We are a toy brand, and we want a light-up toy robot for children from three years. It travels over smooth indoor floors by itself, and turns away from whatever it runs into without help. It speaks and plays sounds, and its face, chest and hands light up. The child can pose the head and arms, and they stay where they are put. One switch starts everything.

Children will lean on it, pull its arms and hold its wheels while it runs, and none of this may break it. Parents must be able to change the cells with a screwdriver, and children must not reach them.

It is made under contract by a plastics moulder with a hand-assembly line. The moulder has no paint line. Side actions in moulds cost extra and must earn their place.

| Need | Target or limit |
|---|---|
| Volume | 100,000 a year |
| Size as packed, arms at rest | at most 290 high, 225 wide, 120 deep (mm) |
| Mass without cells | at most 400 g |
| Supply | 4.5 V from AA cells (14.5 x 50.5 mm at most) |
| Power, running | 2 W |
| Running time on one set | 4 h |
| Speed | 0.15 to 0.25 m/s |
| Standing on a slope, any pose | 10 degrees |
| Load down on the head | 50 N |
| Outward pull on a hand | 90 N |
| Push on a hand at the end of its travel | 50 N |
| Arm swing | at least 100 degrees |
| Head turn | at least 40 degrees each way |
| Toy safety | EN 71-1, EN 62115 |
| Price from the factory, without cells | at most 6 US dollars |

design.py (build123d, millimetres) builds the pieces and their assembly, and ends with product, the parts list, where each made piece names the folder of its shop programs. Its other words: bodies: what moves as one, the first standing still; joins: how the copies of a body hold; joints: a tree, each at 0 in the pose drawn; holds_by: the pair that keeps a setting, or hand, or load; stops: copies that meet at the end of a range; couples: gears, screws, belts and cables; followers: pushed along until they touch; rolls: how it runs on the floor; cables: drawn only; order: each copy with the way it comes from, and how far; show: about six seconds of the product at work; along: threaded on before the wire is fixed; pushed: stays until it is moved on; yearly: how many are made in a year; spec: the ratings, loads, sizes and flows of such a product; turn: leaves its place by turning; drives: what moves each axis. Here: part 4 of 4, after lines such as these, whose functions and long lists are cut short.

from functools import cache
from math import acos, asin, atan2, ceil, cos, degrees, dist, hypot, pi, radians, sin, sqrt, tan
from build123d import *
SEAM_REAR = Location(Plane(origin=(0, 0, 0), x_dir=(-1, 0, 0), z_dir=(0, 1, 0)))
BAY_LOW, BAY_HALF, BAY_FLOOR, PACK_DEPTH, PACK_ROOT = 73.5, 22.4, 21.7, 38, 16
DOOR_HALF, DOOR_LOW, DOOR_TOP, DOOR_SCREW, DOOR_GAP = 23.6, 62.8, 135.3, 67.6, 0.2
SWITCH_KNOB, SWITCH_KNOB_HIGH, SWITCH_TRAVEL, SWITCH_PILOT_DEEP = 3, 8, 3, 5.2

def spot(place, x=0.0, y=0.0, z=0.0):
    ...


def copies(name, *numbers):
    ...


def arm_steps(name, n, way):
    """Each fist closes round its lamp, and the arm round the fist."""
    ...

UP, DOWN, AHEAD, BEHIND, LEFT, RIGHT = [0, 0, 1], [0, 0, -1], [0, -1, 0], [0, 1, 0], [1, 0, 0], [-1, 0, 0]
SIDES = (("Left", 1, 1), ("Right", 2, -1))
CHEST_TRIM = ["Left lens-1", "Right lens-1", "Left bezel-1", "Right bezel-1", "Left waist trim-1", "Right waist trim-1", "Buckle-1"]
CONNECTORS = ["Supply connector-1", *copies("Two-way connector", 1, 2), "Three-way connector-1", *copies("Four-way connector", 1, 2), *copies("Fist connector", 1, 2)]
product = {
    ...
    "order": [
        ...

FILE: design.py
        {"group": "front", "steps": [
            {"put": ["Front shell-1"]}, {"put": CHEST_TRIM, "from": AHEAD, "travel": 45},
            {"put": [*copies("Chest LED", 1, 2), *copies("Friction pad", 1, 2)], "from": BEHIND, "travel": 35}]},
        {"group": "face", "steps": [{"put": ["Front head shell-1"]}, {"put": ["Visor-1", "Forehead gem-1"], "from": AHEAD, "travel": 35},
                                    {"put": [*copies("Eye LED", 1, 2), "Eye connector-1", "Friction pad-5"], "from": BEHIND, "travel": 30}]},
        {"group": "back of head", "steps": [{"put": ["Rear head shell-1"]}, {"put": ["Friction pad-6"], "from": AHEAD, "travel": 30}]},
        *(step for arm in SIDES for step in arm_steps(*arm)),
        {"group": "board", "steps": [{"put": ["Board-1"]}, {"put": CONNECTORS, "from": AHEAD, "travel": 10}]},
        *({"group": f"contact {n}", "steps": [{"put": [plate]}, {"put": [f"Cell spring-{n}"], "from": way, "travel": 8}]}
          for n, plate, way in ((1, "Terminal-1", UP), (2, "Bridge contact-2", DOWN), (3, "Bridge contact-1", UP))),
        {"group": "clamp", "steps": [{"put": ["Speaker clamp-1"]}, {"put": ["Speaker pad-1"], "from": BEHIND, "travel": 8}]},
        {"put": ["Rear shell-1"]},
        {"put": ["Door insert-1"], "from": BEHIND, "travel": 15},
        *({"put": [name], "from": BEHIND, "travel": 30} for name in ("@contact 1", "@contact 2", "@contact 3", "Terminal-2")),

        {"put": ["Switch-1", "Switch knob-1"], "from": AHEAD, "travel": 40},
        {"put": ["Speaker-1", *copies("Friction pad", 3, 4)], "from": AHEAD, "travel": 40},
        {"put": ["@clamp"], "from": AHEAD, "travel": 30},
        {"put": ["@board"], "from": AHEAD, "travel": 20},
        {"put": [*copies("Switch screw", 1, 2), *copies("Clamp screw", 1, 2), *copies("Board screw", 1, 2)], "from": AHEAD, "travel": 35},
        # The drive and the arms go into the open rear shell, and every lead is plugged to the board before the front shell covers it
        {"put": ["@sole"], "from": AHEAD, "travel": 70},
        {"put": copies("Sole screw", 3, 4), "from": DOWN, "travel": 20},
        *({"put": [name], "from": AHEAD, "travel": 70} for name in ("@Left arm", "@Right arm", "@front")),
        {"put": copies("Body screw", 1, 2, 3, 4, 5, 6), "from": BEHIND, "travel": 60},
        {"put": copies("Sole screw", 1, 2), "from": DOWN, "travel": 20},
        # The lead in the neck is plugged to the face while the head is still open behind
        {"put": ["@face"], "from": AHEAD, "travel": 50},
        {"put": ["@back of head"], "from": BEHIND, "travel": 50},
        {"put": copies("Head screw", 1, 2), "from": BEHIND, "travel": 45},
        {"put": copies("Cell", 1, 2, 3), "from": BEHIND, "travel": 30},
        # The door's screw picks up its washer the first time that it is driven
        {"put": ["Retaining washer-1"], "from": BEHIND, "travel": 10},
        {"put": ["Battery door-1"], "turn": {"at": spot(SEAM_REAR, 0, DOOR_TOP, PACK_DEPTH), "axis": LEFT, "angle": 70}, "from": BEHIND, "travel": 30},
        {"put": ["Door screw-1"], "from": BEHIND, "travel": 15},
    ],
    "show": [
        {"move": {"switch": SWITCH_TRAVEL}, "seconds": 0.2},
        {"light": True, "seconds": 0.3},
        {"move": {"left shoulder": 55, "right shoulder": -25, "neck": 35}, "seconds": 1},
        {"move": {"shaft": -720}, "seconds": 1.2, "steady": True},
        {"move": {"shaft": -1080, "turret": -360, "left shoulder": -25, "right shoulder": 55, "neck": -35}, "seconds": 1.5},
        {"move": {"shaft": -1800}, "seconds": 1.2, "steady": True},
        {"move": {"left shoulder": 0, "right shoulder": 0, "neck": 0}, "seconds": 0.8},
    ],
    "spec": {"size": [200, 110, 260], "grams": 335, "volts": 4.5, "watts": 2, "run_hours": 4,
             "loads": [{"on": "Front head shell-1", "newtons": 50, "way": DOWN, "at": [0, -1, 260]}]},
}
